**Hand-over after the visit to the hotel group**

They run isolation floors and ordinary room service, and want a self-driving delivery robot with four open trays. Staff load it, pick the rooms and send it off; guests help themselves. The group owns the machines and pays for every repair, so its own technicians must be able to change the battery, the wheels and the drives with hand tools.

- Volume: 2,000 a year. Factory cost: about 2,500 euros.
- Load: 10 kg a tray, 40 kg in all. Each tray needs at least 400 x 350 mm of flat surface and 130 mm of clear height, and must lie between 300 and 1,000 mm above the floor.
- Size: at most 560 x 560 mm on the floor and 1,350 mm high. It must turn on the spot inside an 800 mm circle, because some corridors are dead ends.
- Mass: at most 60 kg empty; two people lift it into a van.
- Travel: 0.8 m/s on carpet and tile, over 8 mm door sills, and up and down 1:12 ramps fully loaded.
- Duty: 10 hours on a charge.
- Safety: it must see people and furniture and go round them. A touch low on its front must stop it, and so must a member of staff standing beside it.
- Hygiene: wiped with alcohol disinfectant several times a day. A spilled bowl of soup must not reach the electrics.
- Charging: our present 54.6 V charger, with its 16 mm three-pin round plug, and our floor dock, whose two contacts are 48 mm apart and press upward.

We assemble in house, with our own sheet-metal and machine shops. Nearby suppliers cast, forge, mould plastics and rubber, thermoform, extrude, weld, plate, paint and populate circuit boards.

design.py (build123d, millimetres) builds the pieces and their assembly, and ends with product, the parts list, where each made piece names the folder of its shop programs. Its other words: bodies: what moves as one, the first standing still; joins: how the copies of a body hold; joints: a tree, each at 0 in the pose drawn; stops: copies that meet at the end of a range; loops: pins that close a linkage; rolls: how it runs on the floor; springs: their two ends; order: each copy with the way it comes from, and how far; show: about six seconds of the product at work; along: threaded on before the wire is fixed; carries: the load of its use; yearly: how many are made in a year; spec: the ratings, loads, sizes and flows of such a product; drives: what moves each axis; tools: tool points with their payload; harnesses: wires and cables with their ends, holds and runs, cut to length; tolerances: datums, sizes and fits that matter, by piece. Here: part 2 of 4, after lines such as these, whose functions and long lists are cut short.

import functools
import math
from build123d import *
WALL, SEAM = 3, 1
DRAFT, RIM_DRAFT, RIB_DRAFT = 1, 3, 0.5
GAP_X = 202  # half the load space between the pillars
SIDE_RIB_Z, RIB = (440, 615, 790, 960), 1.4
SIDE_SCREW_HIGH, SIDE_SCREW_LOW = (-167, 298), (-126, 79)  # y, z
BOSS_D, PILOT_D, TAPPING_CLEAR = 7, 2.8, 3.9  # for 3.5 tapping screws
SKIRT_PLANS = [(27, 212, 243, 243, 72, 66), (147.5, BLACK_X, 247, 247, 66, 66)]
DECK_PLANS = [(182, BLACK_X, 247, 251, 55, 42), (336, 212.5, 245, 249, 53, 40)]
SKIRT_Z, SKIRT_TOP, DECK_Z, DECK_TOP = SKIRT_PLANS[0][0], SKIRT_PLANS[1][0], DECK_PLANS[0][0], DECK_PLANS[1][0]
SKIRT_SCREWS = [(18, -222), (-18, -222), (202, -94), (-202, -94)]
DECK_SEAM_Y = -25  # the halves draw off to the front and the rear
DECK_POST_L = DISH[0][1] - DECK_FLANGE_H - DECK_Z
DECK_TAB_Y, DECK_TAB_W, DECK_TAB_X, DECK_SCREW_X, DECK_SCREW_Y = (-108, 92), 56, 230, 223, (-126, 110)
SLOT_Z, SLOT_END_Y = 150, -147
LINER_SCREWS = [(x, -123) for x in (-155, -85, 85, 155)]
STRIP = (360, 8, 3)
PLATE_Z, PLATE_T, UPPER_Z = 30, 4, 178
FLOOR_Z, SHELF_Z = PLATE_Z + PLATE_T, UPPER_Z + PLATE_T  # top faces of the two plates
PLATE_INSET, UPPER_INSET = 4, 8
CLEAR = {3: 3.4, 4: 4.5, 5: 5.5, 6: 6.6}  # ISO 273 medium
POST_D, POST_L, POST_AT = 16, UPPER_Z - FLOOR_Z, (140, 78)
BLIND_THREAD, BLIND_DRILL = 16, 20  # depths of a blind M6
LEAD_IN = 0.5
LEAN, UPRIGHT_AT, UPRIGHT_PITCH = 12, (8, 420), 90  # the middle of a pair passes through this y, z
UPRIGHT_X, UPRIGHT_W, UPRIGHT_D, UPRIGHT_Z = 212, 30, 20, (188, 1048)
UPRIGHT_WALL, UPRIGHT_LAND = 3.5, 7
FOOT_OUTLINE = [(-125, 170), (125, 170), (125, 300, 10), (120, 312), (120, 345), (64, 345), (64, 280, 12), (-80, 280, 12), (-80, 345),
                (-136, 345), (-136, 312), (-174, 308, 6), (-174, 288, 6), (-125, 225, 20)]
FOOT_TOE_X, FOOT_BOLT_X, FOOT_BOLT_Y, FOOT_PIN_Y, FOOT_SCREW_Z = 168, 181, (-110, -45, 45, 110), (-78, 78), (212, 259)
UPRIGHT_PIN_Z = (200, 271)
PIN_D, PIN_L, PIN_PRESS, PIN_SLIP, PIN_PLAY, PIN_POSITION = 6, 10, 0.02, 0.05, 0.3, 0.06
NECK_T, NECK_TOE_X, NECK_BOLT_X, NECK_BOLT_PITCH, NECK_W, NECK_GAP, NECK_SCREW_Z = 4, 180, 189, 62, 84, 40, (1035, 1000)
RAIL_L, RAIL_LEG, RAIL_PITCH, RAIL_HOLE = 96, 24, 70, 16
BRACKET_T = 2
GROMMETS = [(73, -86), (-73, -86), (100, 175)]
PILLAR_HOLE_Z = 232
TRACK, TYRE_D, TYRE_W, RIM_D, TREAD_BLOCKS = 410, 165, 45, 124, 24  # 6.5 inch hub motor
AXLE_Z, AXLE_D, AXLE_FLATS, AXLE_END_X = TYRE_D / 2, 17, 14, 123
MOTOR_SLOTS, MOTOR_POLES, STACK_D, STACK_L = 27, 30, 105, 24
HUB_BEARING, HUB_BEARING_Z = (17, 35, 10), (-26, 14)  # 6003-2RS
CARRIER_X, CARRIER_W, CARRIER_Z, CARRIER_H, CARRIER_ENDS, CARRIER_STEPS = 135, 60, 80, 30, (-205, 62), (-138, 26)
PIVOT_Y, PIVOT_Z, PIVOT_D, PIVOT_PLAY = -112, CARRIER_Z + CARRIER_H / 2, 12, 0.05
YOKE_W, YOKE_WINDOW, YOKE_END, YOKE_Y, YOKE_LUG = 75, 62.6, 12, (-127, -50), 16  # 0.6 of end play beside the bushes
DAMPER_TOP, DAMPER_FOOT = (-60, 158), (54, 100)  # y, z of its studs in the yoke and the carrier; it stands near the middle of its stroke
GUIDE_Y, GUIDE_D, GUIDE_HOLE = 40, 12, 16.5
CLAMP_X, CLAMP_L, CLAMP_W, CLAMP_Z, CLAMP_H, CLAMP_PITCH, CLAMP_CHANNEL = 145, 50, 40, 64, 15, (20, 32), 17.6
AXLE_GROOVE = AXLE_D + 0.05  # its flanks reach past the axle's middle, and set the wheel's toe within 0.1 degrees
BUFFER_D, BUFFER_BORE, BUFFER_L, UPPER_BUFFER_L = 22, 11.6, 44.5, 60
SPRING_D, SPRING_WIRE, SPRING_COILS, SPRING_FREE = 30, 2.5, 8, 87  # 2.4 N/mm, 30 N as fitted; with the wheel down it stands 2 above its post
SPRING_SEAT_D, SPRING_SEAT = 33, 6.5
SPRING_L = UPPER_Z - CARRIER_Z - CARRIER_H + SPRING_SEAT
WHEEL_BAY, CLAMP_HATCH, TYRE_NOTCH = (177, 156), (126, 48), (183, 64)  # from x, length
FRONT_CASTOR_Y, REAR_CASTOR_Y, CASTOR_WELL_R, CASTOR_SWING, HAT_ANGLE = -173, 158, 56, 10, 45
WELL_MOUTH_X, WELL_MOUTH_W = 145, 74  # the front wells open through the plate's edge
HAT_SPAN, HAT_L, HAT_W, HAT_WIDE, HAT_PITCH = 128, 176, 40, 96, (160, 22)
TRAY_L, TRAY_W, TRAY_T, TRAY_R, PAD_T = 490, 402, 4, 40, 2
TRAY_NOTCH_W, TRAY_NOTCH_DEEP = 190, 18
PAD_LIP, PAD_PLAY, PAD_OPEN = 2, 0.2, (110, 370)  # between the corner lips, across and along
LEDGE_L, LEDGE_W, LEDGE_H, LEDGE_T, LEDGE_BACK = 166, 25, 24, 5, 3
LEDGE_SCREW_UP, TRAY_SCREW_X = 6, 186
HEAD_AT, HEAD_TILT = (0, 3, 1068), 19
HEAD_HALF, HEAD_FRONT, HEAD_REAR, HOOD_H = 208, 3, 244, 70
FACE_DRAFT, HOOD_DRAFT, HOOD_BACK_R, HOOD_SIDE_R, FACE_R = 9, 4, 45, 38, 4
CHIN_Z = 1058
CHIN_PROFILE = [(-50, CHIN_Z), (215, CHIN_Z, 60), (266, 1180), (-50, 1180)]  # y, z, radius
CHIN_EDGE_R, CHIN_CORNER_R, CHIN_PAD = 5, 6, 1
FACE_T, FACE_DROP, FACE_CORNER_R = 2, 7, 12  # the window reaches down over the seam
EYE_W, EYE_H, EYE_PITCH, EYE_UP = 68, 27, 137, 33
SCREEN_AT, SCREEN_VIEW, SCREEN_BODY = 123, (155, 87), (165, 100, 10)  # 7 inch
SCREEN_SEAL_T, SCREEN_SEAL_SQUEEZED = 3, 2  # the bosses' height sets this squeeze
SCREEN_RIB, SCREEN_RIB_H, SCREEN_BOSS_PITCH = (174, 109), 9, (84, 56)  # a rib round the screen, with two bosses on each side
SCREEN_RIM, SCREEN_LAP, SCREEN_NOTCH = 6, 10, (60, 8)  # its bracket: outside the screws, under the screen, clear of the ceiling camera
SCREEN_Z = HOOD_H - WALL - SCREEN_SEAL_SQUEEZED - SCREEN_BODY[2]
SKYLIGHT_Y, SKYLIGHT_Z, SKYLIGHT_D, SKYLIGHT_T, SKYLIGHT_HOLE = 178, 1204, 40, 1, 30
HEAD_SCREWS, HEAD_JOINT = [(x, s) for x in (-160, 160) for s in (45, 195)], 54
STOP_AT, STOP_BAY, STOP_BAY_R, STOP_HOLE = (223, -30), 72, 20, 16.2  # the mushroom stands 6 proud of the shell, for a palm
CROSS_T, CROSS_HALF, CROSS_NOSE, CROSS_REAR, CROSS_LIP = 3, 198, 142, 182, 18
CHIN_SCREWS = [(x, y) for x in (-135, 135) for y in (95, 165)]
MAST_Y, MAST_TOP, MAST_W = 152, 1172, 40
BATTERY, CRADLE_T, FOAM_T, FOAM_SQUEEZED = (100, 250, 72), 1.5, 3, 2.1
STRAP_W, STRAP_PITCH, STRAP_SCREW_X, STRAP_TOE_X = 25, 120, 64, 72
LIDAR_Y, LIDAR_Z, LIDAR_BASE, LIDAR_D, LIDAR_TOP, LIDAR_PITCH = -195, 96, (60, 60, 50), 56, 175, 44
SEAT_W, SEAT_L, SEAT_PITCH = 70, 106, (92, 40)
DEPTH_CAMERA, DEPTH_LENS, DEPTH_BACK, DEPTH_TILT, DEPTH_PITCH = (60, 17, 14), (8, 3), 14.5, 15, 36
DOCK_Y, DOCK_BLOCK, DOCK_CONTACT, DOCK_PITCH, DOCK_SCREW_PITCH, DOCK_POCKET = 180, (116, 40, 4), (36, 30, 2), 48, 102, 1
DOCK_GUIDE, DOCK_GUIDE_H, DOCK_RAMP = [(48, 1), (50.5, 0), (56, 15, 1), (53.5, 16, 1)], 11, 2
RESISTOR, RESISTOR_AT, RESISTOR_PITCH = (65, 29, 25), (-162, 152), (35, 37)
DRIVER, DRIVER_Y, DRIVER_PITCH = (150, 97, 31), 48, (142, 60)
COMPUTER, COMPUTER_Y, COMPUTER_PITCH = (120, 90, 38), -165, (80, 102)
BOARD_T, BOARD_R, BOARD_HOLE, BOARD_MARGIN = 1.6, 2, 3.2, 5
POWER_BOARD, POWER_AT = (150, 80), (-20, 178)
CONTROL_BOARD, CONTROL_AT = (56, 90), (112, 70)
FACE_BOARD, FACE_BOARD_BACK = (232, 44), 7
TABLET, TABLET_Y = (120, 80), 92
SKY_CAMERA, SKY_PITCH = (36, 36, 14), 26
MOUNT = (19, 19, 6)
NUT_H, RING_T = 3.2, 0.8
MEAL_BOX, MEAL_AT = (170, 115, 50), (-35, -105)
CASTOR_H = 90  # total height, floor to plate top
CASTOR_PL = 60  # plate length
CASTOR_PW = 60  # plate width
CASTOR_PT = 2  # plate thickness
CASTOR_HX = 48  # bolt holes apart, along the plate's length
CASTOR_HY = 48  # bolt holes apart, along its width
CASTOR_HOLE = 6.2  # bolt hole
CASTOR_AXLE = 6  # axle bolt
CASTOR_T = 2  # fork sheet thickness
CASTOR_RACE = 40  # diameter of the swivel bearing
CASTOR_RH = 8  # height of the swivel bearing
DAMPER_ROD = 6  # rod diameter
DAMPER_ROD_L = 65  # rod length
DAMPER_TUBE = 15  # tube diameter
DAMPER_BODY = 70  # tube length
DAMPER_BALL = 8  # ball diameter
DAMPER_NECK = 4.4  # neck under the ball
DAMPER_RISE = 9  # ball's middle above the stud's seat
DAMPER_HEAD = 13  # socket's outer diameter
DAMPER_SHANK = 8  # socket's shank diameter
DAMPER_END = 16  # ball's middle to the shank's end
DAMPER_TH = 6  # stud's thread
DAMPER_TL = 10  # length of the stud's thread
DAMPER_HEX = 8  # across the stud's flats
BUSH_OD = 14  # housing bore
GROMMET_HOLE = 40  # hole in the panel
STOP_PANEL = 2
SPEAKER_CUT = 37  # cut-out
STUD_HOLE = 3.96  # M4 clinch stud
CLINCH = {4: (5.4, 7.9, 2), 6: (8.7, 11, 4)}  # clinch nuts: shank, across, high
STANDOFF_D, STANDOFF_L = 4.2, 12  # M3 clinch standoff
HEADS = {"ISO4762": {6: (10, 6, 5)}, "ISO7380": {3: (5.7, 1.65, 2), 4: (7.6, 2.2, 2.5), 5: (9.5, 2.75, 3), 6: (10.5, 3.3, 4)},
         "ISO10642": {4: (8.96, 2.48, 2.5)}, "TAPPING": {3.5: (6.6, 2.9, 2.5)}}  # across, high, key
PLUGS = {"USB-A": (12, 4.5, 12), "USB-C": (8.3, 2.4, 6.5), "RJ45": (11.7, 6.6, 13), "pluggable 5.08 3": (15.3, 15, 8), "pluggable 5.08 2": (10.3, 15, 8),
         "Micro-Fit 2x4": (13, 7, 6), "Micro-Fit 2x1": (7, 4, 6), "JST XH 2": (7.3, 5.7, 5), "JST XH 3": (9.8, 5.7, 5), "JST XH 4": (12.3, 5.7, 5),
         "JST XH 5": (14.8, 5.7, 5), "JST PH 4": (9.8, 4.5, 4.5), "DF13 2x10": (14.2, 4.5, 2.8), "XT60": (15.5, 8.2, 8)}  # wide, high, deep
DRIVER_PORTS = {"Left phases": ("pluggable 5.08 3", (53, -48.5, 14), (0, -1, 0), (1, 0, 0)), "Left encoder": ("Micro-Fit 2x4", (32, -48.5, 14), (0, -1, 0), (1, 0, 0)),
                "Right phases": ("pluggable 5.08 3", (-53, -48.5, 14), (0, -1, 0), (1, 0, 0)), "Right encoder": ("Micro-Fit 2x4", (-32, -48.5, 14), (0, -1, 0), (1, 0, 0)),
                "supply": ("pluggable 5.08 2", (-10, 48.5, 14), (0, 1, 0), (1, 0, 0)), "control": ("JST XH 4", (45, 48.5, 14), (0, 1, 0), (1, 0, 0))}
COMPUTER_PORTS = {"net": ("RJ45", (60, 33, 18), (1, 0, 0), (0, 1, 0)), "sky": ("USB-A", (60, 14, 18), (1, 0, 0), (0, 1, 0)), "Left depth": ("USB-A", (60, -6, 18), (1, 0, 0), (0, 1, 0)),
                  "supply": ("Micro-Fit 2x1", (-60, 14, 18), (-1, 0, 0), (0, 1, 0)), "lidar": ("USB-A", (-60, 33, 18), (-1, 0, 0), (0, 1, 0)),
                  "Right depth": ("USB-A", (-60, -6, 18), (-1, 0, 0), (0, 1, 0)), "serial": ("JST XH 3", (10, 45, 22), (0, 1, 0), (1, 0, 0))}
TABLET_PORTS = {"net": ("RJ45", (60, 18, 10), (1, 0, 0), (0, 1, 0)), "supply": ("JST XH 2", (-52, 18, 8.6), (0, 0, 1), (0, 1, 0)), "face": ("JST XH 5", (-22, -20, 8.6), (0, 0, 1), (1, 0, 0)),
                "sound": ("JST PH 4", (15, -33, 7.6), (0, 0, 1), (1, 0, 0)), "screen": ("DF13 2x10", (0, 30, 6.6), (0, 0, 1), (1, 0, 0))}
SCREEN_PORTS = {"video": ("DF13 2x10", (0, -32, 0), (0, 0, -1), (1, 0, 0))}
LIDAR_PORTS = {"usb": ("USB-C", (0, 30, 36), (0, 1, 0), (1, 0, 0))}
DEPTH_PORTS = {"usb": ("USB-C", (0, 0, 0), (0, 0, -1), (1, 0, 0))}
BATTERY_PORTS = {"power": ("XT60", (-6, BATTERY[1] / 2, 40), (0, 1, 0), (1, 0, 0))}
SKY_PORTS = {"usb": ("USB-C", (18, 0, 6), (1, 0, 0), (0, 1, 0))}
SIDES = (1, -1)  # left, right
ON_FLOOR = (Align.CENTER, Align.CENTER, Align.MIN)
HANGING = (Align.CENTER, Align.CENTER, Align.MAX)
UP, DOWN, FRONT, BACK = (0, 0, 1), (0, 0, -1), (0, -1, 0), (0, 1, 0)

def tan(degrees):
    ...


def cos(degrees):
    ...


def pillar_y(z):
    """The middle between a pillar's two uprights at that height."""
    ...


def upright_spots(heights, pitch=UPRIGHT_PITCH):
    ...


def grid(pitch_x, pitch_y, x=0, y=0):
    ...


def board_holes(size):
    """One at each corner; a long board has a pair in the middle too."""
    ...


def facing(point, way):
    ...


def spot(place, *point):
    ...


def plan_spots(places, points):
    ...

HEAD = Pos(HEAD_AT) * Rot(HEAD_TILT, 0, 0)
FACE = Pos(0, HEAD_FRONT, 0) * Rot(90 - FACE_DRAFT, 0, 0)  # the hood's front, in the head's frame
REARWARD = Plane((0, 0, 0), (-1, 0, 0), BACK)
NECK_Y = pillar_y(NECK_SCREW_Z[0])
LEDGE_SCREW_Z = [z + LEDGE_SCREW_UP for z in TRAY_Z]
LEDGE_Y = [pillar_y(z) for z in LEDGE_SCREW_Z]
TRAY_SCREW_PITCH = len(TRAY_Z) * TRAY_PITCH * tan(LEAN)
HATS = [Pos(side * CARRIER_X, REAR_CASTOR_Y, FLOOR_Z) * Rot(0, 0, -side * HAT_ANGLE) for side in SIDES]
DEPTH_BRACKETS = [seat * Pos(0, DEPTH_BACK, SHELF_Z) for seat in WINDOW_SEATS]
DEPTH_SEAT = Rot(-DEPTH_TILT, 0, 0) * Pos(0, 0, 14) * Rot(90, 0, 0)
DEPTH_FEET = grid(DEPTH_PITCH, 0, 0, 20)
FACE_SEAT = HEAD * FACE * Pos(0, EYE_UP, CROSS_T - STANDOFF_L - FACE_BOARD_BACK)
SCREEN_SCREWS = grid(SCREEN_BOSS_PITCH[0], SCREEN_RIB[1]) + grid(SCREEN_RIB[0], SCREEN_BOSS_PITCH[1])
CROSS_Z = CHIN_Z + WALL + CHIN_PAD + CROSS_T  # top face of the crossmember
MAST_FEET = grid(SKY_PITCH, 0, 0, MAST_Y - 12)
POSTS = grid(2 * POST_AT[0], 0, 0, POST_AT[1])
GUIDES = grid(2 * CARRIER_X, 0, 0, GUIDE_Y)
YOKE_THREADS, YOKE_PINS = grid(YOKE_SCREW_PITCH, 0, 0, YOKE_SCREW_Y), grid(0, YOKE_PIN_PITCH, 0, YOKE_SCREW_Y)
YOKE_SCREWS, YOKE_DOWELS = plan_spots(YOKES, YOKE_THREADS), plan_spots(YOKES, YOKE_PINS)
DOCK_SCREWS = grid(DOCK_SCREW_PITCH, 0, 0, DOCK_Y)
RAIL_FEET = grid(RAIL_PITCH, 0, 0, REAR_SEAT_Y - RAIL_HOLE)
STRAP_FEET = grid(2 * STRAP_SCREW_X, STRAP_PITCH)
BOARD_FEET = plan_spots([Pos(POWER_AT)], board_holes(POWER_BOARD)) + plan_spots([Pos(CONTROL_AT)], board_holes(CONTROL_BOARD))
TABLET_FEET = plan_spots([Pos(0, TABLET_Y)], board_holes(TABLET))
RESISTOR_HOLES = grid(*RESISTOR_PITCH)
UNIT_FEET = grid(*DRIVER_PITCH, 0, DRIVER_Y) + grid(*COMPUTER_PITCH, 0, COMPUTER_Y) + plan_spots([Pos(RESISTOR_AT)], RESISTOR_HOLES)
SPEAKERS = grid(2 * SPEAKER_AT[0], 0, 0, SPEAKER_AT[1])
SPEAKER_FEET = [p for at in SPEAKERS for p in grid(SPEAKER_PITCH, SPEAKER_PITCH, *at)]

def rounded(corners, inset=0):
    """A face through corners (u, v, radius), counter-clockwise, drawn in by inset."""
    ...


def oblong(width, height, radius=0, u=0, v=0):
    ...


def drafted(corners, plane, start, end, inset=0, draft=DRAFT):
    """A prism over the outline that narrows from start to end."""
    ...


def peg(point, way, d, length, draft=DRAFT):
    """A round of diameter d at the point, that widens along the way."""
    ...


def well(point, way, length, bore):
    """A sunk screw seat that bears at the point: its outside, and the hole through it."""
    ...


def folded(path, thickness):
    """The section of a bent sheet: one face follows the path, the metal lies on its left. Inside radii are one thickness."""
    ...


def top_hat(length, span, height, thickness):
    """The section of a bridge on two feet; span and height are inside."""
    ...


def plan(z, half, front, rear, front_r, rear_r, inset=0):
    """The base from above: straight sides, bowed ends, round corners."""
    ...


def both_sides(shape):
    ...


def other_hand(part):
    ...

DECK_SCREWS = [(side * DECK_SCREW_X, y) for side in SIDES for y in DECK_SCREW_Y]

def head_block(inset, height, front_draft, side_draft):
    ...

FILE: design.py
def hood_body(inset=0):
    with BuildPart() as body:
        add(head_block(inset, HOOD_H, FACE_DRAFT, HOOD_DRAFT))
        fillet(body.edges().group_by(Axis.Z)[-1].sort_by(Axis.Y)[-1], HOOD_BACK_R - inset)
        fillet([e for e in body.edges() if abs(e.center().X) > 100 and e.center().Y > 50 and e.center().Z > WALL], HOOD_SIDE_R - inset)
        fillet([e for e in body.faces().sort_by(Axis.Y)[0].edges() if e.center().Z > WALL], FACE_R - inset)
        add(HEAD.inverse() * peg((0, SKYLIGHT_Y, SKYLIGHT_Z - inset), DOWN, SKYLIGHT_D + 2 - 1.3 * inset, 18, HEAD_TILT + RIM_DRAFT))  # level seat of the camera window
    return body.part


def hood_openings():
    screen = drafted(oblong(*SCREEN_VIEW, 1, 0, SCREEN_AT), Plane.XY, HOOD_H - WALL - 0.5, HOOD_H + 1, -0.3, -DRAFT)
    return [screen, peg(spot(HEAD.inverse(), 0, SKYLIGHT_Y, SKYLIGHT_Z) + Vector(0, 0, 8), DOWN, SKYLIGHT_HOLE, 20)]


def eye_openings():
    up = spot(FACE, 0, EYE_UP, 0)
    return [drafted(oblong(EYE_W, EYE_H, 5.5, x, up.Z), REARWARD, up.Y + 8, -60, 2.5, -RIM_DRAFT) for x in (-EYE_PITCH / 2, EYE_PITCH / 2)]


def make_head_hood():
    seats = [(x, s, HEAD_JOINT) for x, s in HEAD_SCREWS] + [(x, SCREEN_AT + s, SCREEN_Z) for x, s in SCREEN_SCREWS]
    outside, inside = (drafted(oblong(*SCREEN_RIB, 6, 0, SCREEN_AT), Plane.XY, HOOD_H - WALL - SCREEN_RIB_H, HOOD_H - WALL + 1, way * RIB / 2, way * RIB_DRAFT) for way in (-1, 1))
    with BuildPart() as hood:
        add(hood_body())
        add(hood_body(WALL), mode=Mode.SUBTRACT)
        add(outside.cut(inside))
        add([peg(p, UP, BOSS_D, HOOD_H - WALL + 1 - p[2], RIB_DRAFT) for p in seats])
        add([*(peg(p, UP, PILOT_D, HOOD_H - WALL - p[2], -RIB_DRAFT) for p in seats), *hood_openings(), *eye_openings()], mode=Mode.SUBTRACT)
    return hood.part


def chin_body(inset=0):
    with BuildPart() as body:
        add(head_block(inset, -120, DRAFT, DRAFT))
        for rear, radius in ((True, HOOD_SIDE_R), (False, CHIN_CORNER_R)):
            fillet([e for e in body.edges() if 10 < -e.center().Z < 100 and (e.center().Y > 100) == rear], radius - inset)
        add(HEAD.inverse() * Solid.extrude(Plane.YZ.offset(-250) * rounded(CHIN_PROFILE, inset), (500, 0, 0)), mode=Mode.INTERSECT)
        under = [f for f in body.faces() if f.normal_at().Z < -0.3]
        fillet([e for f in under for e in f.edges() if sum(e in g.edges() for g in under) == 1], CHIN_EDGE_R - inset)
        add(stop_bay(inset), mode=Mode.SUBTRACT)
    return body.part


def stop_bay(inset):
    """The niche at the back for the stop button, with room for the fingers that twist it."""
    wall, r = inset * STOP_PANEL / WALL, STOP_BAY / 2
    outline = [(-r, -STOP_BAY_R - 1, STOP_BAY_R), (r, -STOP_BAY_R - 1, STOP_BAY_R), (r + 6, 90), (-r - 6, 90)]
    return STOP_SEAT * Solid.extrude(Pos(0, 0, -wall) * rounded(outline, -wall), (0, 0, 60))


STOP_SEAT = Pos(0, *STOP_AT) * Rot(-90 - DRAFT, 0, 0)


def chin_wells():
    return [well((x, s, HEAD_JOINT), DOWN, 145, TAPPING_CLEAR) for x, s in HEAD_SCREWS]


def chin_openings():
    """Ways for the head brackets, and the speaker grilles."""
    def floor(x, y, up=WALL / 2):
        return spot(HEAD.inverse(), x, y, CHIN_Z + up)

    neck = drafted(oblong(60, NECK_W * cos(HEAD_TILT) + 5, 2, NECK_TOE_X + 29, floor(0, NECK_Y).Y), Plane.XY, -20, -100, 0, -DRAFT)
    neck = neck.split(Plane(HEAD.inverse() * Pos(0, 0, CROSS_Z + 1)), Keep.BOTTOM)
    slots = [(floor(x, y + row * 7), length) for x, y in SPEAKERS for row, length in zip(range(-2, 3), (18, 30, 34, 30, 18))]
    grilles = [drafted(oblong(length, 3, 1.2, p.X, p.Y), Plane.XY, p.Z + 4, p.Z - 4, 0, -DRAFT) for p, length in slots]
    return [*both_sides(neck), *grilles]


def chin_moulding():
    outsides, holes = zip(*chin_wells())
    with BuildPart() as chin:
        add(chin_body())
        add([tower.split(Plane.XY.offset(-5)) for tower in outsides])
        add(chin_body(WALL).cut(*outsides), mode=Mode.SUBTRACT)
        add([HEAD.inverse() * peg((x, y, CROSS_Z - CROSS_T), DOWN, 12, 2 * CHIN_PAD, 45) for x, y in CHIN_SCREWS])
        add([*holes, *chin_openings()], mode=Mode.SUBTRACT)
    return chin.part


CHIN_HOLES = [HEAD.inverse() * facing((x, y, CHIN_Z), DOWN) for x, y in CHIN_SCREWS]  # drilled square to the floor


def make_head_chin():
    with BuildPart() as chin:
        add(chin_moulding())
        with Locations(STOP_SEAT):
            Hole(STOP_HOLE / 2, 5)
        with Locations(*CHIN_HOLES):
            Hole(CLEAR[4] / 2, 5)
    return chin.part


def make_face_window():
    half, high = HEAD_HALF - FACE_R, HOOD_H / cos(FACE_DRAFT) - FACE_R
    top = half - high * tan(HOOD_DRAFT)
    with BuildPart() as window:
        with BuildSketch():
            add(rounded([(-half, -FACE_DROP, FACE_CORNER_R), (half, -FACE_DROP, FACE_CORNER_R), (top, high, HOOD_SIDE_R - FACE_R), (-top, high, HOOD_SIDE_R - FACE_R)]))
            with Locations(*grid(EYE_PITCH, 0, 0, EYE_UP)):
                RectangleRounded(EYE_W + 0.4, EYE_H + 0.4, 2.2, mode=Mode.SUBTRACT)
        extrude(amount=FACE_T)
    return window.part


def make_eye_diffuser():
    with BuildPart() as diffuser:
        with BuildSketch():
            RectangleRounded(EYE_W, EYE_H, 2)
        extrude(amount=FACE_T)
    return diffuser.part


SCREEN_SEAL_OUTLINE, SCREEN_SEAL_OPENING = oblong(*SCREEN_BODY[:2], 2), oblong(SCREEN_VIEW[0] + 1, SCREEN_VIEW[1] + 1, 1.5)


def make_screen_seal():
    with BuildPart() as seal:
        with BuildSketch():
            add(rounded(SCREEN_SEAL_OUTLINE))
            add(rounded(SCREEN_SEAL_OPENING), mode=Mode.SUBTRACT)
        extrude(amount=SCREEN_SEAL_T)
    return seal.part


def make_camera_window():
    with BuildPart() as window:
        Cylinder(SKYLIGHT_D / 2, SKYLIGHT_T, align=ON_FLOOR)
    return window.part


# ---- Frame


def bore(d, points, plane=Plane.XY, depth=1200):
    """Holes square to the plane, through all or to that depth on both sides of it."""
    return [Solid.make_cylinder(d / 2, 2 * depth, Plane(plane.from_local_coords((u, v, -depth)), z_dir=plane.z_dir)) for u, v in points]


def make_bottom_plate():
    with BuildPart() as plate:
        with BuildSketch(Plane.XY.offset(PLATE_Z)):
            add(plan(*SKIRT_PLANS[0], PLATE_INSET))
            for x, length in (WHEEL_BAY, CLAMP_HATCH):
                with Locations(*grid(2 * x + 100, 0)):
                    RectangleRounded(100, length, 6, mode=Mode.SUBTRACT)
            with Locations(*grid(2 * CARRIER_X, 0, 0, REAR_CASTOR_Y)):
                Circle(CASTOR_WELL_R, mode=Mode.SUBTRACT)
            with Locations(*grid(2 * CARRIER_X, 0, 0, FRONT_CASTOR_Y)):
                SlotCenterToCenter(CASTOR_SWING, 2 * CASTOR_WELL_R, rotation=90, mode=Mode.SUBTRACT)
            with Locations(*grid(2 * WELL_MOUTH_X, 0, 0, FRONT_CASTOR_Y - CASTOR_WELL_R)):
                Rectangle(WELL_MOUTH_W, 2 * CASTOR_WELL_R, mode=Mode.SUBTRACT)
            with Locations((0, DOCK_Y)):
                RectangleRounded(DOCK_PITCH + 30, DOCK_CONTACT[1], 6, mode=Mode.SUBTRACT)
        extrude(amount=PLATE_T)
        add(bore(CLEAR[6], POSTS + GUIDES + YOKE_SCREWS + plan_spots(HATS, grid(*HAT_PITCH))) + bore(PIN_D - PIN_PRESS, YOKE_DOWELS), mode=Mode.SUBTRACT)
        add(bore(4, SKIRT_SCREWS + RAIL_FEET + grid(*SEAT_PITCH, 0, LIDAR_Y)) + bore(CLEAR[4], STRAP_FEET) + bore(TAPPING_CLEAR, DOCK_SCREWS), mode=Mode.SUBTRACT)
    return plate.part


def make_upper_plate():
    with BuildPart() as plate:
        with BuildSketch(Plane.XY.offset(UPPER_Z)):
            add(plan(*DECK_PLANS[0], UPPER_INSET))
            with Locations(*grid(2 * TYRE_NOTCH[0] + 100, 0)):  # room for the tyres while the buffers give
                RectangleRounded(100, TYRE_NOTCH[1], 6, mode=Mode.SUBTRACT)
            with Locations(*GROMMETS):
                Circle(GROMMET_HOLE / 2, mode=Mode.SUBTRACT)
        extrude(amount=PLATE_T)
        add(bore(CLEAR[6], POSTS + GUIDES + YOKE_SCREWS + [(0, DECK_SEAM_Y)]) + bore(TAPPING_CLEAR, LINER_SCREWS), mode=Mode.SUBTRACT)
        add(bore(CLINCH[6][0], [(side * FOOT_BOLT_X, y) for side in SIDES for y in FOOT_BOLT_Y]), mode=Mode.SUBTRACT)
        add(bore(PIN_D - PIN_PRESS, [(side * FOOT_BOLT_X, y) for side in SIDES for y in FOOT_PIN_Y]), mode=Mode.SUBTRACT)
        add(bore(4, RAIL_FEET + plan_spots(DEPTH_BRACKETS, DEPTH_FEET)) + bore(3, UNIT_FEET) + bore(STANDOFF_D, BOARD_FEET), mode=Mode.SUBTRACT)
    return plate.part


def post(d, length=POST_L):
    with BuildPart() as rod:
        Cylinder(d / 2, length, align=ON_FLOOR)
        chamfer(rod.edges().filter_by(GeomType.CIRCLE), LEAD_IN)
        with Locations(facing((0, 0, length), UP), facing((0, 0, 0), DOWN)):
            Hole(6 / 2, BLIND_THREAD)
            Hole(5 / 2, BLIND_DRILL)
    return rod.part


def make_frame_post():
    return post(POST_D)


def make_deck_post():
    return post(POST_D, DECK_POST_L)


def make_guide_post():
    return post(GUIDE_D)


def make_castor_bracket():
    neck, end = HAT_SPAN / 2 - 2 * PLATE_T, HAT_L / 2
    half = [(-end, -HAT_W / 2, 8), (-neck, -HAT_W / 2), (0, -HAT_WIDE / 2, 30), (neck, -HAT_W / 2), (end, -HAT_W / 2, 8)]
    with BuildPart() as bracket:
        with BuildSketch(Plane.XZ):
            add(top_hat(HAT_L, HAT_SPAN, CASTOR_H - FLOOR_Z, PLATE_T))
        extrude(amount=HAT_WIDE / 2, both=True)
        with BuildSketch():
            add(rounded(half + [(-x, -y, *r) for x, y, *r in half]))
        extrude(amount=CASTOR_H, mode=Mode.INTERSECT)
        add(bore(CLINCH[6][0], grid(*HAT_PITCH) + plan_spots([Rot(0, 0, HAT_ANGLE)], grid(CASTOR_HX, CASTOR_HY))), mode=Mode.SUBTRACT)
    return bracket.part


@functools.cache
def make_left_pillar_foot():
    top = DECK_TOP - WALL - PLATE_T
    with BuildPart() as foot:
        with BuildSketch(Plane.XZ):
            add(folded([(FOOT_TOE_X, SHELF_Z), (UPRIGHT_X, SHELF_Z), (UPRIGHT_X, top), (DECK_TAB_X, top)], PLATE_T))
        extrude(amount=200, both=True)
        with BuildSketch(Plane.YZ):
            add(rounded(FOOT_OUTLINE))
            with Locations((pillar_y(PILLAR_HOLE_Z), PILLAR_HOLE_Z)):
                Circle(GROMMET_HOLE / 2, mode=Mode.SUBTRACT)
        extrude(amount=250, mode=Mode.INTERSECT)
        add(bore(CLEAR[6], upright_spots(FOOT_SCREW_Z), Plane.YZ) + bore(4, [SIDE_SCREW_HIGH], Plane.YZ), mode=Mode.SUBTRACT)
        add(bore(CLEAR[6], [(FOOT_BOLT_X, y) for y in FOOT_BOLT_Y]) + bore(PIN_D + PIN_PLAY, [(FOOT_BOLT_X, y) for y in FOOT_PIN_Y]), mode=Mode.SUBTRACT)
        add(bore(4, DECK_SCREWS[:2]) + bore(PIN_D - PIN_PRESS, upright_spots(UPRIGHT_PIN_Z), Plane.YZ), mode=Mode.SUBTRACT)
    return foot.part


def make_right_pillar_foot():
    return other_hand(make_left_pillar_foot())


def along_upright(z):
    return round((z - UPRIGHT_Z[0]) / cos(LEAN), 2)


UPRIGHT_SECTION = oblong(UPRIGHT_D, UPRIGHT_W, 1.5, UPRIGHT_D / 2)
UPRIGHT_VOID = oblong(UPRIGHT_D - UPRIGHT_LAND - UPRIGHT_WALL, UPRIGHT_W - 2 * UPRIGHT_WALL, 1.5, (UPRIGHT_D + UPRIGHT_LAND - UPRIGHT_WALL) / 2)
UPRIGHT_THREADS = [(size, along_upright(z)) for size, heights in ((6, FOOT_SCREW_Z), (5, LEDGE_SCREW_Z), (4, NECK_SCREW_Z)) for z in heights]
UPRIGHT_PINS = [(PIN_D + PIN_SLIP, along_upright(z)) for z in UPRIGHT_PIN_Z]


def make_upright():
    with BuildPart() as upright:
        with BuildSketch():
            add(rounded(UPRIGHT_SECTION))
            add(rounded(UPRIGHT_VOID), mode=Mode.SUBTRACT)
        extrude(amount=along_upright(UPRIGHT_Z[1]))
        for d, z in UPRIGHT_THREADS + UPRIGHT_PINS:
            add(bore(d, [(0, z)], Plane.YZ, UPRIGHT_LAND + 1), mode=Mode.SUBTRACT)
    return upright.part


def make_head_bracket():
    low, shoulder, wide = NECK_SCREW_Z[1] - 10, NECK_SCREW_Z[0] + 10, UPRIGHT_PITCH / 2 + 17
    half = [(wide, low, 4), (wide, shoulder, 4), (NECK_W / 2, shoulder, 2), (NECK_W / 2, CROSS_Z), (NECK_GAP / 2, CROSS_Z), (NECK_GAP / 2, low + 18, 8)]
    holes = {(round(way * (y - NECK_Y), 2), z) for y, z in upright_spots(NECK_SCREW_Z) for way in SIDES}  # it fits either pillar
    with BuildPart() as bracket:
        with BuildSketch(Plane.XZ):
            add(folded([(UPRIGHT_X, low), (UPRIGHT_X, CROSS_Z - CROSS_T), (NECK_TOE_X, CROSS_Z - CROSS_T)], NECK_T))
        extrude(amount=wide, both=True)
        with BuildSketch(Plane.YZ):
            add(rounded(half + [(-y, *rest) for y, *rest in half[::-1]]))
        extrude(amount=250, mode=Mode.INTERSECT)
        add(bore(CLEAR[4], sorted(holes), Plane.YZ) + bore(4, grid(0, NECK_BOLT_PITCH, NECK_BOLT_X)), mode=Mode.SUBTRACT)
    return bracket.part


def make_crossmember():
    under, top, slope = CROSS_Z - CROSS_T, spot(FACE_SEAT, 0, FACE_BOARD[1] / 2, 0), tan(HEAD_TILT - FACE_DRAFT)
    nose, wing = FACE_BOARD[0] / 2 + 2, NECK_Y - NECK_W / 2 - 12
    half = [(nose, -20), (nose, 32, 3), (CROSS_NOSE, 32, 5), (CROSS_NOSE, wing, 5), (CROSS_HALF, wing, 5), (CROSS_HALF, NECK_Y - NECK_GAP / 2, 3),
            (NECK_TOE_X - 12, NECK_Y - NECK_GAP / 2, 8), (NECK_TOE_X - 12, NECK_Y + NECK_GAP / 2, 8), (CROSS_HALF, NECK_Y + NECK_GAP / 2, 3), (CROSS_HALF, 220)]
    with BuildPart() as cross:
        with BuildSketch(Plane.YZ):
            add(folded([(top.Y, top.Z), (top.Y + (top.Z - under) * slope, under), (CROSS_REAR, under), (CROSS_REAR, under + CROSS_LIP)], CROSS_T))
        extrude(amount=CROSS_HALF, both=True)
        with BuildSketch(Plane.XY.offset(under)):
            add(rounded(half + [(-x, *rest) for x, *rest in half[::-1]]))
            with Locations(*SPEAKERS):
                Circle(SPEAKER_CUT / 2 - 1, mode=Mode.SUBTRACT)
        extrude(amount=100, mode=Mode.INTERSECT)
        floor = Plane.XY.offset(under)
        add(bore(CLEAR[4], grid(2 * NECK_BOLT_X, NECK_BOLT_PITCH, 0, NECK_Y), floor) + bore(CLINCH[4][0], CHIN_SCREWS, floor), mode=Mode.SUBTRACT)
        add(bore(3, SPEAKER_FEET + MAST_FEET, floor), mode=Mode.SUBTRACT)
        add(bore(STANDOFF_D, TABLET_FEET, floor) + bore(STANDOFF_D, board_holes(FACE_BOARD), Plane(FACE_SEAT), 5), mode=Mode.SUBTRACT)
        with BuildSketch(Plane(FACE_SEAT)):  # the face board's plug
            RectangleRounded(40, 20, 4)
        extrude(amount=-CROSS_T, mode=Mode.SUBTRACT)
    return cross.part


def make_camera_mast():
    with BuildPart() as mast:
        with BuildSketch(Plane.YZ):
            add(folded([(MAST_Y - 18, CROSS_Z), (MAST_Y + BRACKET_T, CROSS_Z), (MAST_Y + BRACKET_T, MAST_TOP - BRACKET_T), (SKYLIGHT_Y + 20, MAST_TOP - BRACKET_T)], BRACKET_T))
        extrude(amount=MAST_W / 2, both=True)
        add(bore(CLEAR[3], MAST_FEET + grid(0, SKY_PITCH, 0, SKYLIGHT_Y), Plane.XY.offset(CROSS_Z)), mode=Mode.SUBTRACT)
    return mast.part


def make_screen_bracket():
    """A frame that bears on the screen's back all round, and seats on the hood's bosses."""
    wide, high = (side + 2 * SCREEN_RIM for side in SCREEN_RIB)
    with BuildPart() as bracket:
        with BuildSketch():
            RectangleRounded(wide, high, 12)
            RectangleRounded(*(side - 2 * SCREEN_LAP for side in SCREEN_BODY[:2]), 5, mode=Mode.SUBTRACT)
            with Locations(*grid(0, high)):
                RectangleRounded(SCREEN_NOTCH[0], 2 * SCREEN_NOTCH[1], 5, mode=Mode.SUBTRACT)
        extrude(amount=BRACKET_T)
        add(bore(TAPPING_CLEAR, SCREEN_SCREWS), mode=Mode.SUBTRACT)
    return bracket.part


def make_rear_rail():
    with BuildPart() as rail:
        with BuildSketch(Plane.YZ):
            add(folded([(-RAIL_LEG, 0), (0, 0), (0, RAIL_LEG)], BRACKET_T))
        extrude(amount=RAIL_L / 2, both=True)
        add(bore(CLEAR[4], grid(RAIL_PITCH, 0, 0, -RAIL_HOLE)) + bore(CLINCH[4][0], grid(RAIL_PITCH, 0, 0, RAIL_HOLE), Plane.XZ), mode=Mode.SUBTRACT)
    return rail.part


def make_lidar_seat():
    with BuildPart() as seat:
        with BuildSketch(Plane.XZ):
            add(top_hat(SEAT_L, SEAT_W - 2 * BRACKET_T, LIDAR_Z - FLOOR_Z - BRACKET_T, BRACKET_T))
        extrude(amount=LIDAR_BASE[1] / 2, both=True)
        add(bore(CLEAR[4], grid(*SEAT_PITCH)) + bore(CLEAR[3], grid(LIDAR_PITCH, LIDAR_PITCH)), mode=Mode.SUBTRACT)
    return seat.part


def make_camera_bracket():
    with BuildPart() as bracket:
        with BuildSketch(Plane.YZ):
            add(folded([(22 * tan(DEPTH_TILT), 22), (0, 0), (28, 0)], BRACKET_T))
        extrude(amount=DEPTH_PITCH / 2 + 7, both=True)
        add(bore(CLEAR[4], DEPTH_FEET) + bore(CLEAR[3], grid(DEPTH_PITCH, 0), Plane(DEPTH_SEAT), 3), mode=Mode.SUBTRACT)
        with BuildSketch(Plane(DEPTH_SEAT)):  # the camera's plug
            RectangleRounded(14, 8, 1)
        extrude(amount=-BRACKET_T, mode=Mode.SUBTRACT)
    return bracket.part

def make_battery_cradle():
    end, half = BATTERY[1] / 2 + 0.5 + CRADLE_T, BATTERY[0] / 2
    with BuildPart() as cradle:
        with BuildSketch(Plane.YZ):
            add(folded([(-end, 25), (-end, 0), (end, 0), (end, 25)], CRADLE_T))
        extrude(amount=half, both=True)
        with BuildSketch():  # ears under the straps' feet
            with Locations(*grid(0, STRAP_PITCH)):
                RectangleRounded(2 * STRAP_TOE_X, STRAP_W, 3)
        extrude(amount=CRADLE_T)
        add(bore(CLEAR[4], STRAP_FEET), mode=Mode.SUBTRACT)
    return cradle.part


def make_battery_strap():
    with BuildPart() as strap:
        with BuildSketch(Plane.XZ):
            add(top_hat(2 * STRAP_TOE_X, BATTERY[0] + 1, BATTERY[2] + 2 * FOAM_SQUEEZED, CRADLE_T))
        extrude(amount=STRAP_W / 2, both=True)
        add(bore(CLINCH[4][0], grid(2 * STRAP_SCREW_X, 0)), mode=Mode.SUBTRACT)
    return strap.part


FOAM_OUTLINE = oblong(BATTERY[0] - 10, STRAP_W, 2)


def make_battery_pad():
    with BuildPart() as pad:
        with BuildSketch():
            add(rounded(FOAM_OUTLINE))
        extrude(amount=FOAM_T)
    return pad.part


def dock_pilots():
    return [peg((x, 0, 0), DOWN, PILOT_D + 0.2, DOCK_GUIDE_H - 1.4, -RIB_DRAFT) for x, _ in DOCK_SCREWS]


def make_dock_block():
    """A ramp and two guides lead the dock's tongue onto the contacts. The screws end blind in the guides, so no earthed metal lies beside them."""
    with BuildPart() as block:
        add(drafted(oblong(*DOCK_BLOCK[:2], 5), Plane.XY, 0, -DOCK_BLOCK[2]))
        split(bisect_by=Plane((0, DOCK_BLOCK[1] / 2, DOCK_RAMP - DOCK_BLOCK[2]), z_dir=(0, -1, 2)))
        add(both_sides(peg((DOCK_SCREW_PITCH / 2, 0, -DOCK_GUIDE_H), UP, BOSS_D, DOCK_GUIDE_H - 1)) + both_sides(drafted(DOCK_GUIDE, Plane.XY, -1, -DOCK_GUIDE_H)))
        for x, _ in grid(DOCK_PITCH, 0):
            add(drafted(oblong(*DOCK_CONTACT[:2], 3, x), Plane.XY, DOCK_POCKET - DOCK_BLOCK[2], -DOCK_BLOCK[2], -0.2, -RIM_DRAFT), mode=Mode.SUBTRACT)
        add([*dock_pilots(), *(peg((x, 0, 0), DOWN, CLEAR[4], DOCK_BLOCK[2]) for x, _ in grid(DOCK_PITCH, 0))], mode=Mode.SUBTRACT)
    return block.part


def make_dock_contact():
    with BuildPart() as contact:
        with BuildSketch():
            RectangleRounded(*DOCK_CONTACT[:2], 3)
            Circle(STUD_HOLE / 2, mode=Mode.SUBTRACT)
        extrude(amount=DOCK_CONTACT[2])
    return contact.part


# ---- Suspension

AXLE_SEAT = AXLE_Z + AXLE_FLATS / 2 - CARRIER_Z  # depth of the carrier's groove
CLAMP_SEAT = AXLE_Z - AXLE_FLATS / 2 - CLAMP_Z
CLAMP_SECTION = [(-CLAMP_L / 2, 0, 2), (CLAMP_L / 2, 0, 2), (CLAMP_L / 2, CLAMP_H, 1), (CLAMP_CHANNEL / 2, CLAMP_H, 1), (CLAMP_CHANNEL / 2, CLAMP_SEAT, 1),
                 (-CLAMP_CHANNEL / 2, CLAMP_SEAT, 1), (-CLAMP_CHANNEL / 2, CLAMP_H, 1), (-CLAMP_L / 2, CLAMP_H, 1)]
CARRIER_STEP = CASTOR_H - CARRIER_Z  # the castor's seat under the nose, the buffer's under the tail
CLAMP_THREADS = [(x, y) for x in (-CLAMP_PITCH[0], 0, CLAMP_PITCH[0]) for _, y in grid(0, CLAMP_PITCH[1])]  # it fits either side
CASTOR_THREADS = grid(CASTOR_HX, CASTOR_HY, 0, FRONT_CASTOR_Y)
YOKE_SECTION, YOKE_VOID = oblong(YOKE_W, POST_L, 1), oblong(YOKE_WINDOW, POST_L - 2 * YOKE_END, 5)


def make_wheel_carrier():
    (nose, tail), (front, rear) = CARRIER_ENDS, CARRIER_STEPS
    with BuildPart() as carrier:
        with BuildSketch(Plane.YZ):
            Polygon((nose, CARRIER_STEP), (front, CARRIER_STEP), (front, 0), (rear, 0), (rear, CARRIER_STEP), (tail, CARRIER_STEP), (tail, CARRIER_H), (nose, CARRIER_H), align=None)
            Rectangle(AXLE_GROOVE, 2 * AXLE_SEAT, mode=Mode.SUBTRACT)
        extrude(amount=CARRIER_W / 2, both=True)
        chamfer([e for e in carrier.edges().filter_by(Axis.X).group_by(Axis.Z)[0] if abs(e.center().Y) < AXLE_D], LEAD_IN)
        with Locations(*(facing((side * CARRIER_W / 2, PIVOT_Y, CARRIER_H / 2), (side, 0, 0)) for side in SIDES)):
            CounterSinkHole(BUSH_OD / 2, BUSH_OD / 2 + LEAD_IN, counter_sink_angle=90)  # H7
        with Locations((0, GUIDE_Y, CARRIER_H)):
            CounterBoreHole(GUIDE_HOLE / 2, SPRING_SEAT_D / 2, SPRING_SEAT)
        studs = across(CARRIER_W / 2, [(DAMPER_FOOT[0], DAMPER_FOOT[1] - CARRIER_Z)], 1)
        with Locations(*at_height(CLAMP_THREADS, 0, DOWN), *studs):
            Hole(6 / 2, BLIND_THREAD)
            Hole(5 / 2, BLIND_DRILL)
        add(bore(6, CASTOR_THREADS), mode=Mode.SUBTRACT)
    return carrier.part


def make_pivot_yoke():
    """A slice of hollow profile that joins the two plates. Two lugs hold a carrier's pin, out over the castor's swing and under the lidar slot."""
    front, rear = YOKE_Y
    with BuildPart() as yoke:
        with BuildSketch(Plane((0, rear, POST_L / 2), (1, 0, 0), FRONT)):
            add(rounded(YOKE_SECTION))
            add(rounded(YOKE_VOID), mode=Mode.SUBTRACT)
        extrude(amount=rear - front)
        with BuildSketch(Plane((0, front, PIVOT_Z - FLOOR_Z), (1, 0, 0), FRONT)):
            Rectangle(YOKE_W, 2 * POST_L)
            Rectangle(YOKE_W, CARRIER_H, mode=Mode.SUBTRACT)
        extrude(amount=-YOKE_LUG, mode=Mode.SUBTRACT)
        with Locations(*(facing((side * YOKE_W / 2, PIVOT_Y, PIVOT_Z - FLOOR_Z), (side, 0, 0)) for side in SIDES)):
            CounterSinkHole(PIVOT_D / 2, PIVOT_D / 2 + LEAD_IN, counter_sink_angle=90)  # H7, in line
        add(bore(6, YOKE_THREADS) + bore(PIN_D + PIN_SLIP, YOKE_PINS, depth=YOKE_END + 1), mode=Mode.SUBTRACT)
        add(bore(DAMPER_TH, [(DAMPER_TOP[0], DAMPER_TOP[1] - FLOOR_Z)], Plane.YZ), mode=Mode.SUBTRACT)  # in both cheeks: it fits either side
    return yoke.part


def make_pivot_pin():
    return post(PIVOT_D - PIVOT_PLAY, YOKE_W)


def make_axle_clamp():
    with BuildPart() as clamp:
        with BuildSketch(Plane.YZ):
            add(rounded(CLAMP_SECTION))
        extrude(amount=CLAMP_W / 2, both=True)
        add(bore(CLEAR[6], grid(*CLAMP_PITCH)), mode=Mode.SUBTRACT)
    return clamp.part


def sleeve(outside, inside, length):
    with BuildPart() as tube:
        Cylinder(outside / 2, length, align=ON_FLOOR)
        Hole(inside / 2)
    return tube.part


def make_spring():
    return sleeve(SPRING_D, SPRING_D - 2 * SPRING_WIRE, SPRING_L)


def make_buffer():
    return sleeve(BUFFER_D, BUFFER_BORE, BUFFER_L)


def make_upper_buffer():
    return sleeve(BUFFER_D, BUFFER_BORE, UPPER_BUFFER_L)


def make_damper_stud():
    with BuildPart() as stud:
        with BuildSketch():
            RegularPolygon(DAMPER_HEX / 2, 6, major_radius=False)
        extrude(amount=DAMPER_RISE / 3)
        Cylinder(DAMPER_NECK / 2, DAMPER_RISE, align=ON_FLOOR)
        Cylinder(DAMPER_TH / 2, DAMPER_TL, align=HANGING)
        with Locations((0, 0, DAMPER_RISE)):
            Sphere(DAMPER_BALL / 2)
    return stud.part


def damper_end(d, length):
    """A ball socket round the origin, open toward -Z, with the tube or the rod along X."""
    with BuildPart() as end:
        with Locations((0, 0, -0.3 * DAMPER_BALL)):
            Cylinder(DAMPER_HEAD / 2, DAMPER_BALL, align=ON_FLOOR)
        fillet(end.faces().sort_by(Axis.Z)[-1].edges(), 1)
        with BuildSketch(Plane.YZ.offset(DAMPER_END)):
            Circle(DAMPER_SHANK / 2)
        extrude(amount=0.6 * DAMPER_BALL - DAMPER_END)
        with BuildSketch(Plane.YZ.offset(DAMPER_END)):
            Circle(d / 2)
        extrude(amount=length)
        Sphere(DAMPER_BALL / 2 + 0.1, mode=Mode.SUBTRACT)
    return end.part


def make_damper_tube():
    with BuildPart() as tube:
        add(damper_end(DAMPER_TUBE, DAMPER_BODY))
        fillet(tube.edges().filter_by(GeomType.CIRCLE).group_by(SortBy.RADIUS)[-1], 1.5)
        with Locations(facing((DAMPER_END + DAMPER_BODY, 0, 0), (1, 0, 0))):
            Hole(DAMPER_ROD / 2 + 0.1, DAMPER_ROD_L)
    return tube.part


def make_damper_rod():
    return damper_end(DAMPER_ROD, DAMPER_ROD_L)


# ---- Trays


def tray_outline():
    """A tray from above: a finger notch at each end, and a step at each side for the bracket."""
    x, y, notch = TRAY_W / 2, TRAY_L / 2, TRAY_NOTCH_W / 2
    step, front, rear = GAP_X - LEDGE_BACK - 3, round(LEDGE_Y[0] - LEDGE_L / 2), round(LEDGE_Y[-1] + LEDGE_L / 2)
    half = [(notch - 30, TRAY_NOTCH_DEEP - y, 25), (notch, -y, 25), (x, -y, TRAY_R), (x, front - 8, 5), (step, front - 2, 5),
            (step, rear + 2, 5), (x, rear + 8, 5), (x, y, TRAY_R), (notch, y, 25), (notch - 30, y - TRAY_NOTCH_DEEP, 25)]
    return half + [(-u, v, r) for u, v, r in half[::-1]]


TRAY_SCREWS = [grid(2 * TRAY_SCREW_X, TRAY_SCREW_PITCH, 0, y) for y in LEDGE_Y]  # a tray fits every level
LEDGE_SECTION = [(-LEDGE_W, -LEDGE_T, 2), (0, -LEDGE_T, 0.5), (0, LEDGE_H - LEDGE_T, 0.5), (-LEDGE_BACK, LEDGE_H - LEDGE_T, 1.5), (-LEDGE_BACK, 0, 0.5), (-LEDGE_W, 0, 0.5)]
LEDGE_HOLES = grid(UPRIGHT_PITCH, 0, 0, TRAY_T + PAD_T + LEDGE_SCREW_UP)
LEDGE_THREADS = grid(0, TRAY_SCREW_PITCH, TRAY_SCREW_X - GAP_X)


def make_tray():
    with BuildPart() as tray:
        with BuildSketch():
            add(rounded(tray_outline(), PAD_LIP + PAD_PLAY))
        extrude(amount=TRAY_T)
        with Locations(*((x, y, TRAY_T) for level in TRAY_SCREWS for x, y in level)):
            CounterSinkHole(CLEAR[4] / 2, 9 / 2, counter_sink_angle=90)  # ISO 10642 M4
    return tray.part


def make_tray_pad():
    """A mat whose lips reach down round the tray's four corners."""
    with BuildPart() as pad:
        add(drafted(tray_outline(), Plane.XY, PAD_T, -TRAY_T))
        for outline, inset in ((tray_outline(), PAD_LIP), (oblong(PAD_OPEN[0], 2 * TRAY_L), 0), (oblong(2 * TRAY_W, PAD_OPEN[1]), 0)):
            add(drafted(outline, Plane.XY, 0, -TRAY_T - 1, inset, -DRAFT), mode=Mode.SUBTRACT)
    return pad.part


def make_tray_bracket():
    with BuildPart() as bracket:
        with BuildSketch(Plane.XZ):
            add(rounded(LEDGE_SECTION))
        extrude(amount=LEDGE_L / 2, both=True)
        add(bore(CLEAR[5], LEDGE_HOLES, Plane.YZ) + bore(4, LEDGE_THREADS), mode=Mode.SUBTRACT)
    return bracket.part


# ---- Circuit boards


def board(size):
    with BuildPart() as laminate:
        with BuildSketch():
            RectangleRounded(*size, BOARD_R)
        extrude(amount=BOARD_T)
        add(bore(BOARD_HOLE, board_holes(size)), mode=Mode.SUBTRACT)
    return laminate.part


def make_power_board():
    return board(POWER_BOARD)


def make_control_board():
    return board(CONTROL_BOARD)


def make_face_board():
    return board(FACE_BOARD)


# ---- Standard parts


def make_screw(standard):
    kind, size = standard.split()
    d, length = (float(v) for v in size.lstrip("M").split("x"))
    across, high, key = HEADS[kind][d]
    r, rim = d / 2, across / 2
    tip = [(0.1 * d, -length), (r, 0.8 * d - length)] if kind == "TAPPING" else [(0.39 * d, -length), (r, 0.11 * d - length)]
    head = {"ISO4762": [(r, 0), (rim, 0), (rim, 0.9 * high), (0.9 * rim, high)], "ISO10642": [(r, -high), (rim, 0)],
            "ISO7380": [(r, 0), (rim, 0), (rim, 0.15 * high), (0.9 * rim, 0.4 * high), (0.42 * rim, high)],
            "TAPPING": [(r, 0), (rim, 0), (rim, 0.58 * high), (0.68 * rim, high)]}[kind]
    with BuildPart() as screw:
        with BuildSketch(Plane.XZ):
            Polygon((0, -length), *tip, *head, (0, head[-1][1]), align=None)
        revolve(axis=Axis.Z)
        with BuildSketch(Plane.XY.offset(head[-1][1])):
            RegularPolygon(key / 2, 6, major_radius=False)
        extrude(amount=-0.55 * high, mode=Mode.SUBTRACT)
    return screw.part


def make_m4_nut():
    with BuildPart() as nut:
        with BuildSketch():
            RegularPolygon(7 / 2, 6, major_radius=False)
            Circle(4 / 2, mode=Mode.SUBTRACT)
        extrude(amount=NUT_H)
    return nut.part


def make_clinch_nut(size):
    shank, across_body, high = CLINCH[size]
    with BuildPart() as nut:
        Cylinder(across_body / 2, high, align=ON_FLOOR)
        Cylinder(shank / 2, 0.9, align=HANGING)
        Hole(size / 2)
    return nut.part


def make_pin(d, length, ends=2):
    with BuildPart() as pin:
        Cylinder(d / 2, length, align=ON_FLOOR)
        chamfer(pin.edges().filter_by(GeomType.CIRCLE).sort_by(Axis.Z)[-ends:], d / 10)
    return pin.part


# ---- Hub motor, about Z with +Z outboard


def turned(*profile):
    with BuildPart() as part:
        with BuildSketch(Plane.XZ):
            Polygon(*profile, align=None)
        revolve(axis=Axis.Z)
    return part.part


def make_motor_stator():
    """The hollow axle with its flats, and the wound stack on it."""
    end = AXLE_END_X - TRACK / 2
    with BuildPart() as stator:
        with BuildSketch():
            Circle(STACK_D / 2)
            with PolarLocations(STACK_D / 2, MOTOR_SLOTS):
                Rectangle(30, 2.5, mode=Mode.SUBTRACT)
        extrude(amount=STACK_L / 2, both=True)
        with Locations((0, 0, STACK_L / 2), (0, 0, -STACK_L / 2)):
            Cylinder(32, STACK_L - 5, mode=Mode.SUBTRACT)
        with Locations((0, 0, end)):
            Cylinder(AXLE_D / 2, HUB_BEARING_Z[1] + HUB_BEARING[2] - end, align=ON_FLOOR)
            with GridLocations(0, AXLE_FLATS + 4, 1, 2):
                Box(AXLE_D, 4, CARRIER_X + CARRIER_W / 2 - AXLE_END_X, align=ON_FLOOR, mode=Mode.SUBTRACT)  # their shoulder stops on the carrier
            Cylinder(4.5, 3, align=ON_FLOOR, mode=Mode.SUBTRACT)  # the leads leave here
    return stator.part


def make_motor_rotor():
    """The drum with its magnets."""
    rim, seat, yoke = RIM_D / 2, HUB_BEARING[1] / 2 + 0.05, STACK_D / 2 + 3.5
    with BuildPart() as rotor:
        add(turned((yoke, -17), (rim, -17), (rim, 19), (rim - 6, 21), (26, 27), (0, 27), (0, 24.5), (seat, 24.5), (seat, 14), (22, 14), (24, 23), (yoke, 17)))
        with PolarLocations(yoke - 1.4, MOTOR_POLES):
            Box(3, 9.5, STACK_L)
        with Locations((0, 0, 22)), PolarLocations(rim - 10, 6):
            Cylinder(3, 4, mode=Mode.SUBTRACT)
    return rotor.part


def make_motor_lid():
    seat = HUB_BEARING[1] / 2 + 0.05
    return turned((seat, -26), (26, -26), (RIM_D / 2 - 1, -20), (RIM_D / 2 - 1, -17), (54, -17), (24, -23), (22, -17), (seat, -17))


def make_motor_bearing():
    return sleeve(HUB_BEARING[1], HUB_BEARING[0], HUB_BEARING[2])


def make_motor_encoder():
    """The board with the magnetic encoder and the Hall sensors."""
    return sleeve(80, 44, BOARD_T)


def make_tyre():
    with BuildPart() as tyre:
        add(Pos(0, 0, -TYRE_W / 2) * sleeve(TYRE_D, RIM_D, TYRE_W))
        fillet(tyre.edges().filter_by(GeomType.CIRCLE).group_by(SortBy.RADIUS)[-1], 10)
        add([Pos(0, 0, z - 1) * sleeve(TYRE_D + 2, TYRE_D - 4, 2) for z in (-5, 5)], mode=Mode.SUBTRACT)
        for side in SIDES:
            with Locations((0, 0, side * 16)), PolarLocations(TYRE_D / 2, TREAD_BLOCKS, side * 90 / TREAD_BLOCKS):
                Box(5, 2.5, 15, mode=Mode.SUBTRACT)
        with PolarLocations(RIM_D / 2 + 6, TREAD_BLOCKS):
            Hole(2.5)
    return tyre.part


# ---- Bought electrics


def sockets(ports, rim=0.2):
    """The hollows that the plugs go into; with a wider rim, the housings round them."""
    return [Plane(at, row, out) * Pos(-w / 2 - rim, -h / 2 - rim, -deep - 2 * rim) * Solid.make_box(w + 2 * rim, h + 2 * rim, deep + 2 * rim)
            for plug, at, out, row in ports.values() for w, h, deep in [PLUGS[plug]]]


def finned_case(size, flange, pitch, ports):
    with BuildPart() as case:
        Box(*size, align=ON_FLOOR)
        fillet(case.edges().filter_by(Axis.Z), 2)
        Box(*flange, 2, align=ON_FLOOR)
        with Locations((0, 0, size[2])), GridLocations(9, 0, int(size[0] / 9) - 1, 1):
            Box(6, size[1], 12, mode=Mode.SUBTRACT)
        add(sockets(ports) + bore(CLEAR[3], grid(*pitch)), mode=Mode.SUBTRACT)
    return case.part


def make_motor_driver():
    return finned_case((DRIVER[0] - 17, *DRIVER[1:]), (DRIVER[0], DRIVER[1] - 10), DRIVER_PITCH, DRIVER_PORTS)


def make_computer():
    return finned_case(COMPUTER, (COMPUTER_PITCH[0] + 16, COMPUTER_PITCH[1] + 10), COMPUTER_PITCH, COMPUTER_PORTS)


def make_head_computer():
    with BuildPart() as tablet:
        add(board(TABLET))
        with Locations((8, 2, BOARD_T)):
            Box(30, 30, 8, align=ON_FLOOR)  # the processor's heat sink
            with Locations((0, 0, 8)), GridLocations(5.6, 0, 5, 1):
                Box(3.6, 30, 10, mode=Mode.SUBTRACT)
        with Locations((-28, 10, BOARD_T)):
            Box(18, 24, 3, align=ON_FLOOR)  # radio module
        add(sockets(TABLET_PORTS, 1.2))
        with Locations((TABLET[0] / 2 - 8, TABLET_PORTS["net"][1][1], BOARD_T)):
            Box(14, 14, 4.5, align=ON_FLOOR)
        add(sockets(TABLET_PORTS), mode=Mode.SUBTRACT)
    return tablet.part


def make_touchscreen():
    with BuildPart() as screen:
        Box(*SCREEN_BODY, align=ON_FLOOR)
        with BuildSketch(Plane.XY.offset(SCREEN_BODY[2])):
            RectangleRounded(*SCREEN_VIEW, 1)
        extrude(amount=SCREEN_SEAL_SQUEEZED + WALL)
        add(sockets(SCREEN_PORTS), mode=Mode.SUBTRACT)
    return screen.part


def make_battery():
    with BuildPart() as battery:
        Box(*BATTERY, align=ON_FLOOR)
        fillet(battery.edges(), 4)
        add(sockets(BATTERY_PORTS), mode=Mode.SUBTRACT)
        plug, at, out, row = BATTERY_PORTS["power"]
        wide, high, deep = PLUGS[plug]
        with BuildSketch(Plane(at, row, out)):  # XT60 insert
            Rectangle(wide - 2, high - 2)
            with Locations(*grid(7.2, 0)):
                Circle(3.5 / 2, mode=Mode.SUBTRACT)
        extrude(amount=-deep - 1)
    return battery.part


def make_brake_resistor():
    with BuildPart() as resistor:
        Box(*RESISTOR, align=ON_FLOOR)
        fillet(resistor.edges().filter_by(Axis.X).group_by(Axis.Z)[-1], 4)
        with Locations(*RESISTOR_HOLES):
            Box(10, 9, 2, align=ON_FLOOR)
        add(bore(CLEAR[3], RESISTOR_HOLES), mode=Mode.SUBTRACT)
    return resistor.part


def make_lidar():
    with BuildPart() as lidar:
        Cylinder(LIDAR_D / 2, LIDAR_TOP - LIDAR_Z, align=ON_FLOOR)
        fillet(lidar.edges().sort_by(Axis.Z)[-1], 3)
        add(Pos(0, 0, SLOT_Z + 2 - LIDAR_Z) * sleeve(LIDAR_D + 2, LIDAR_D - 4, 10), mode=Mode.SUBTRACT)  # the optical window
        with BuildSketch():
            RectangleRounded(*LIDAR_BASE[:2], 5)
        extrude(amount=LIDAR_BASE[2])
        add(sockets(LIDAR_PORTS) + bore(3, grid(LIDAR_PITCH, LIDAR_PITCH), depth=6), mode=Mode.SUBTRACT)
    return lidar.part


def make_depth_camera():
    with BuildPart() as camera:
        Box(*DEPTH_CAMERA, align=ON_FLOOR)
        fillet(camera.edges().filter_by(Axis.Z), 1.5)
        with Locations((0, 0, DEPTH_CAMERA[2])), GridLocations(18, 0, 3, 1):  # two imagers and the projector
            Cylinder(DEPTH_LENS[0] / 2, DEPTH_LENS[1], align=ON_FLOOR)
        add(sockets(DEPTH_PORTS) + bore(3, grid(DEPTH_PITCH, 0), depth=6), mode=Mode.SUBTRACT)
    return camera.part


def make_ceiling_camera():
    with BuildPart() as camera:
        with BuildSketch():
            RectangleRounded(*SKY_CAMERA[:2], 4)
        extrude(amount=SKY_CAMERA[2])
        Cylinder(12, SKYLIGHT_Z - MAST_TOP - 8, align=ON_FLOOR)
        Cylinder(6, SKYLIGHT_Z - MAST_TOP - 1.5, align=ON_FLOOR)  # lens
        with PolarLocations(9.3, 6):  # infrared lamps
            Cylinder(1.8, SKYLIGHT_Z - MAST_TOP - 5, align=ON_FLOOR)
        add(sockets(SKY_PORTS) + bore(3, grid(0, SKY_PITCH), depth=6), mode=Mode.SUBTRACT)
    return camera.part


def make_light_strip():
    with BuildPart() as strip:
        Box(*STRIP[:2], 1, align=ON_FLOOR)
        with GridLocations(STRIP[0] / 21, 0, 21, 1):
            Box(4, 2, STRIP[2], align=ON_FLOOR)
    return strip.part


def make_tie_mount():
    with BuildPart() as mount:
        Box(*MOUNT[:2], 2, align=ON_FLOOR)
        Box(6, 11, MOUNT[2], align=ON_FLOOR)
        with Locations((0, 0, 2)):
            Box(6, 6, 2, align=ON_FLOOR, mode=Mode.SUBTRACT)
    return mount.part


def make_meal_box():
    with BuildPart() as box:
        add(drafted(oblong(*MEAL_BOX[:2], 24), Plane.XY, MEAL_BOX[2] - 5, 0, 6, 9))
        with BuildSketch(Plane.XY.offset(MEAL_BOX[2])):
            RectangleRounded(*MEAL_BOX[:2], 24)
        extrude(amount=-5)
    return box.part


def make_castor_plate():
    with BuildPart() as plate:
        with Locations((0, 0, -CASTOR_PT / 2)):
            Box(CASTOR_PL, CASTOR_PW, CASTOR_PT)
        fillet(plate.edges().filter_by(Axis.Z), 2.5 * CASTOR_PT)
        with GridLocations(CASTOR_HX, CASTOR_HY, 2, 2):
            Hole(CASTOR_HOLE / 2)
        with Locations((0, 0, -CASTOR_PT)):  # upper ball race
            Cone(0.36 * CASTOR_RACE, 0.46 * CASTOR_RACE, 0.45 * CASTOR_RH, rotation=(180, 0, 0), align=(Align.CENTER, Align.CENTER, Align.MIN))
        floor = CASTOR_PT + CASTOR_RH + CASTOR_T
        with Locations((0, 0, -floor / 2 - 0.2)):  # king pin, riveted under the fork
            Cylinder(CASTOR_AXLE / 2 + 1, floor + 0.4 - CASTOR_PT)
        with Locations((0, 0, -floor - 0.2)):
            Cone(0.8 * CASTOR_AXLE + 1, 0.6 * CASTOR_AXLE, 0.3 * CASTOR_AXLE, rotation=(180, 0, 0), align=(Align.CENTER, Align.CENTER, Align.MIN))
        Cylinder(0.8 * CASTOR_AXLE, CASTOR_PT, mode=Mode.SUBTRACT)  # the pin's head lies sunk in the plate
    return plate.part
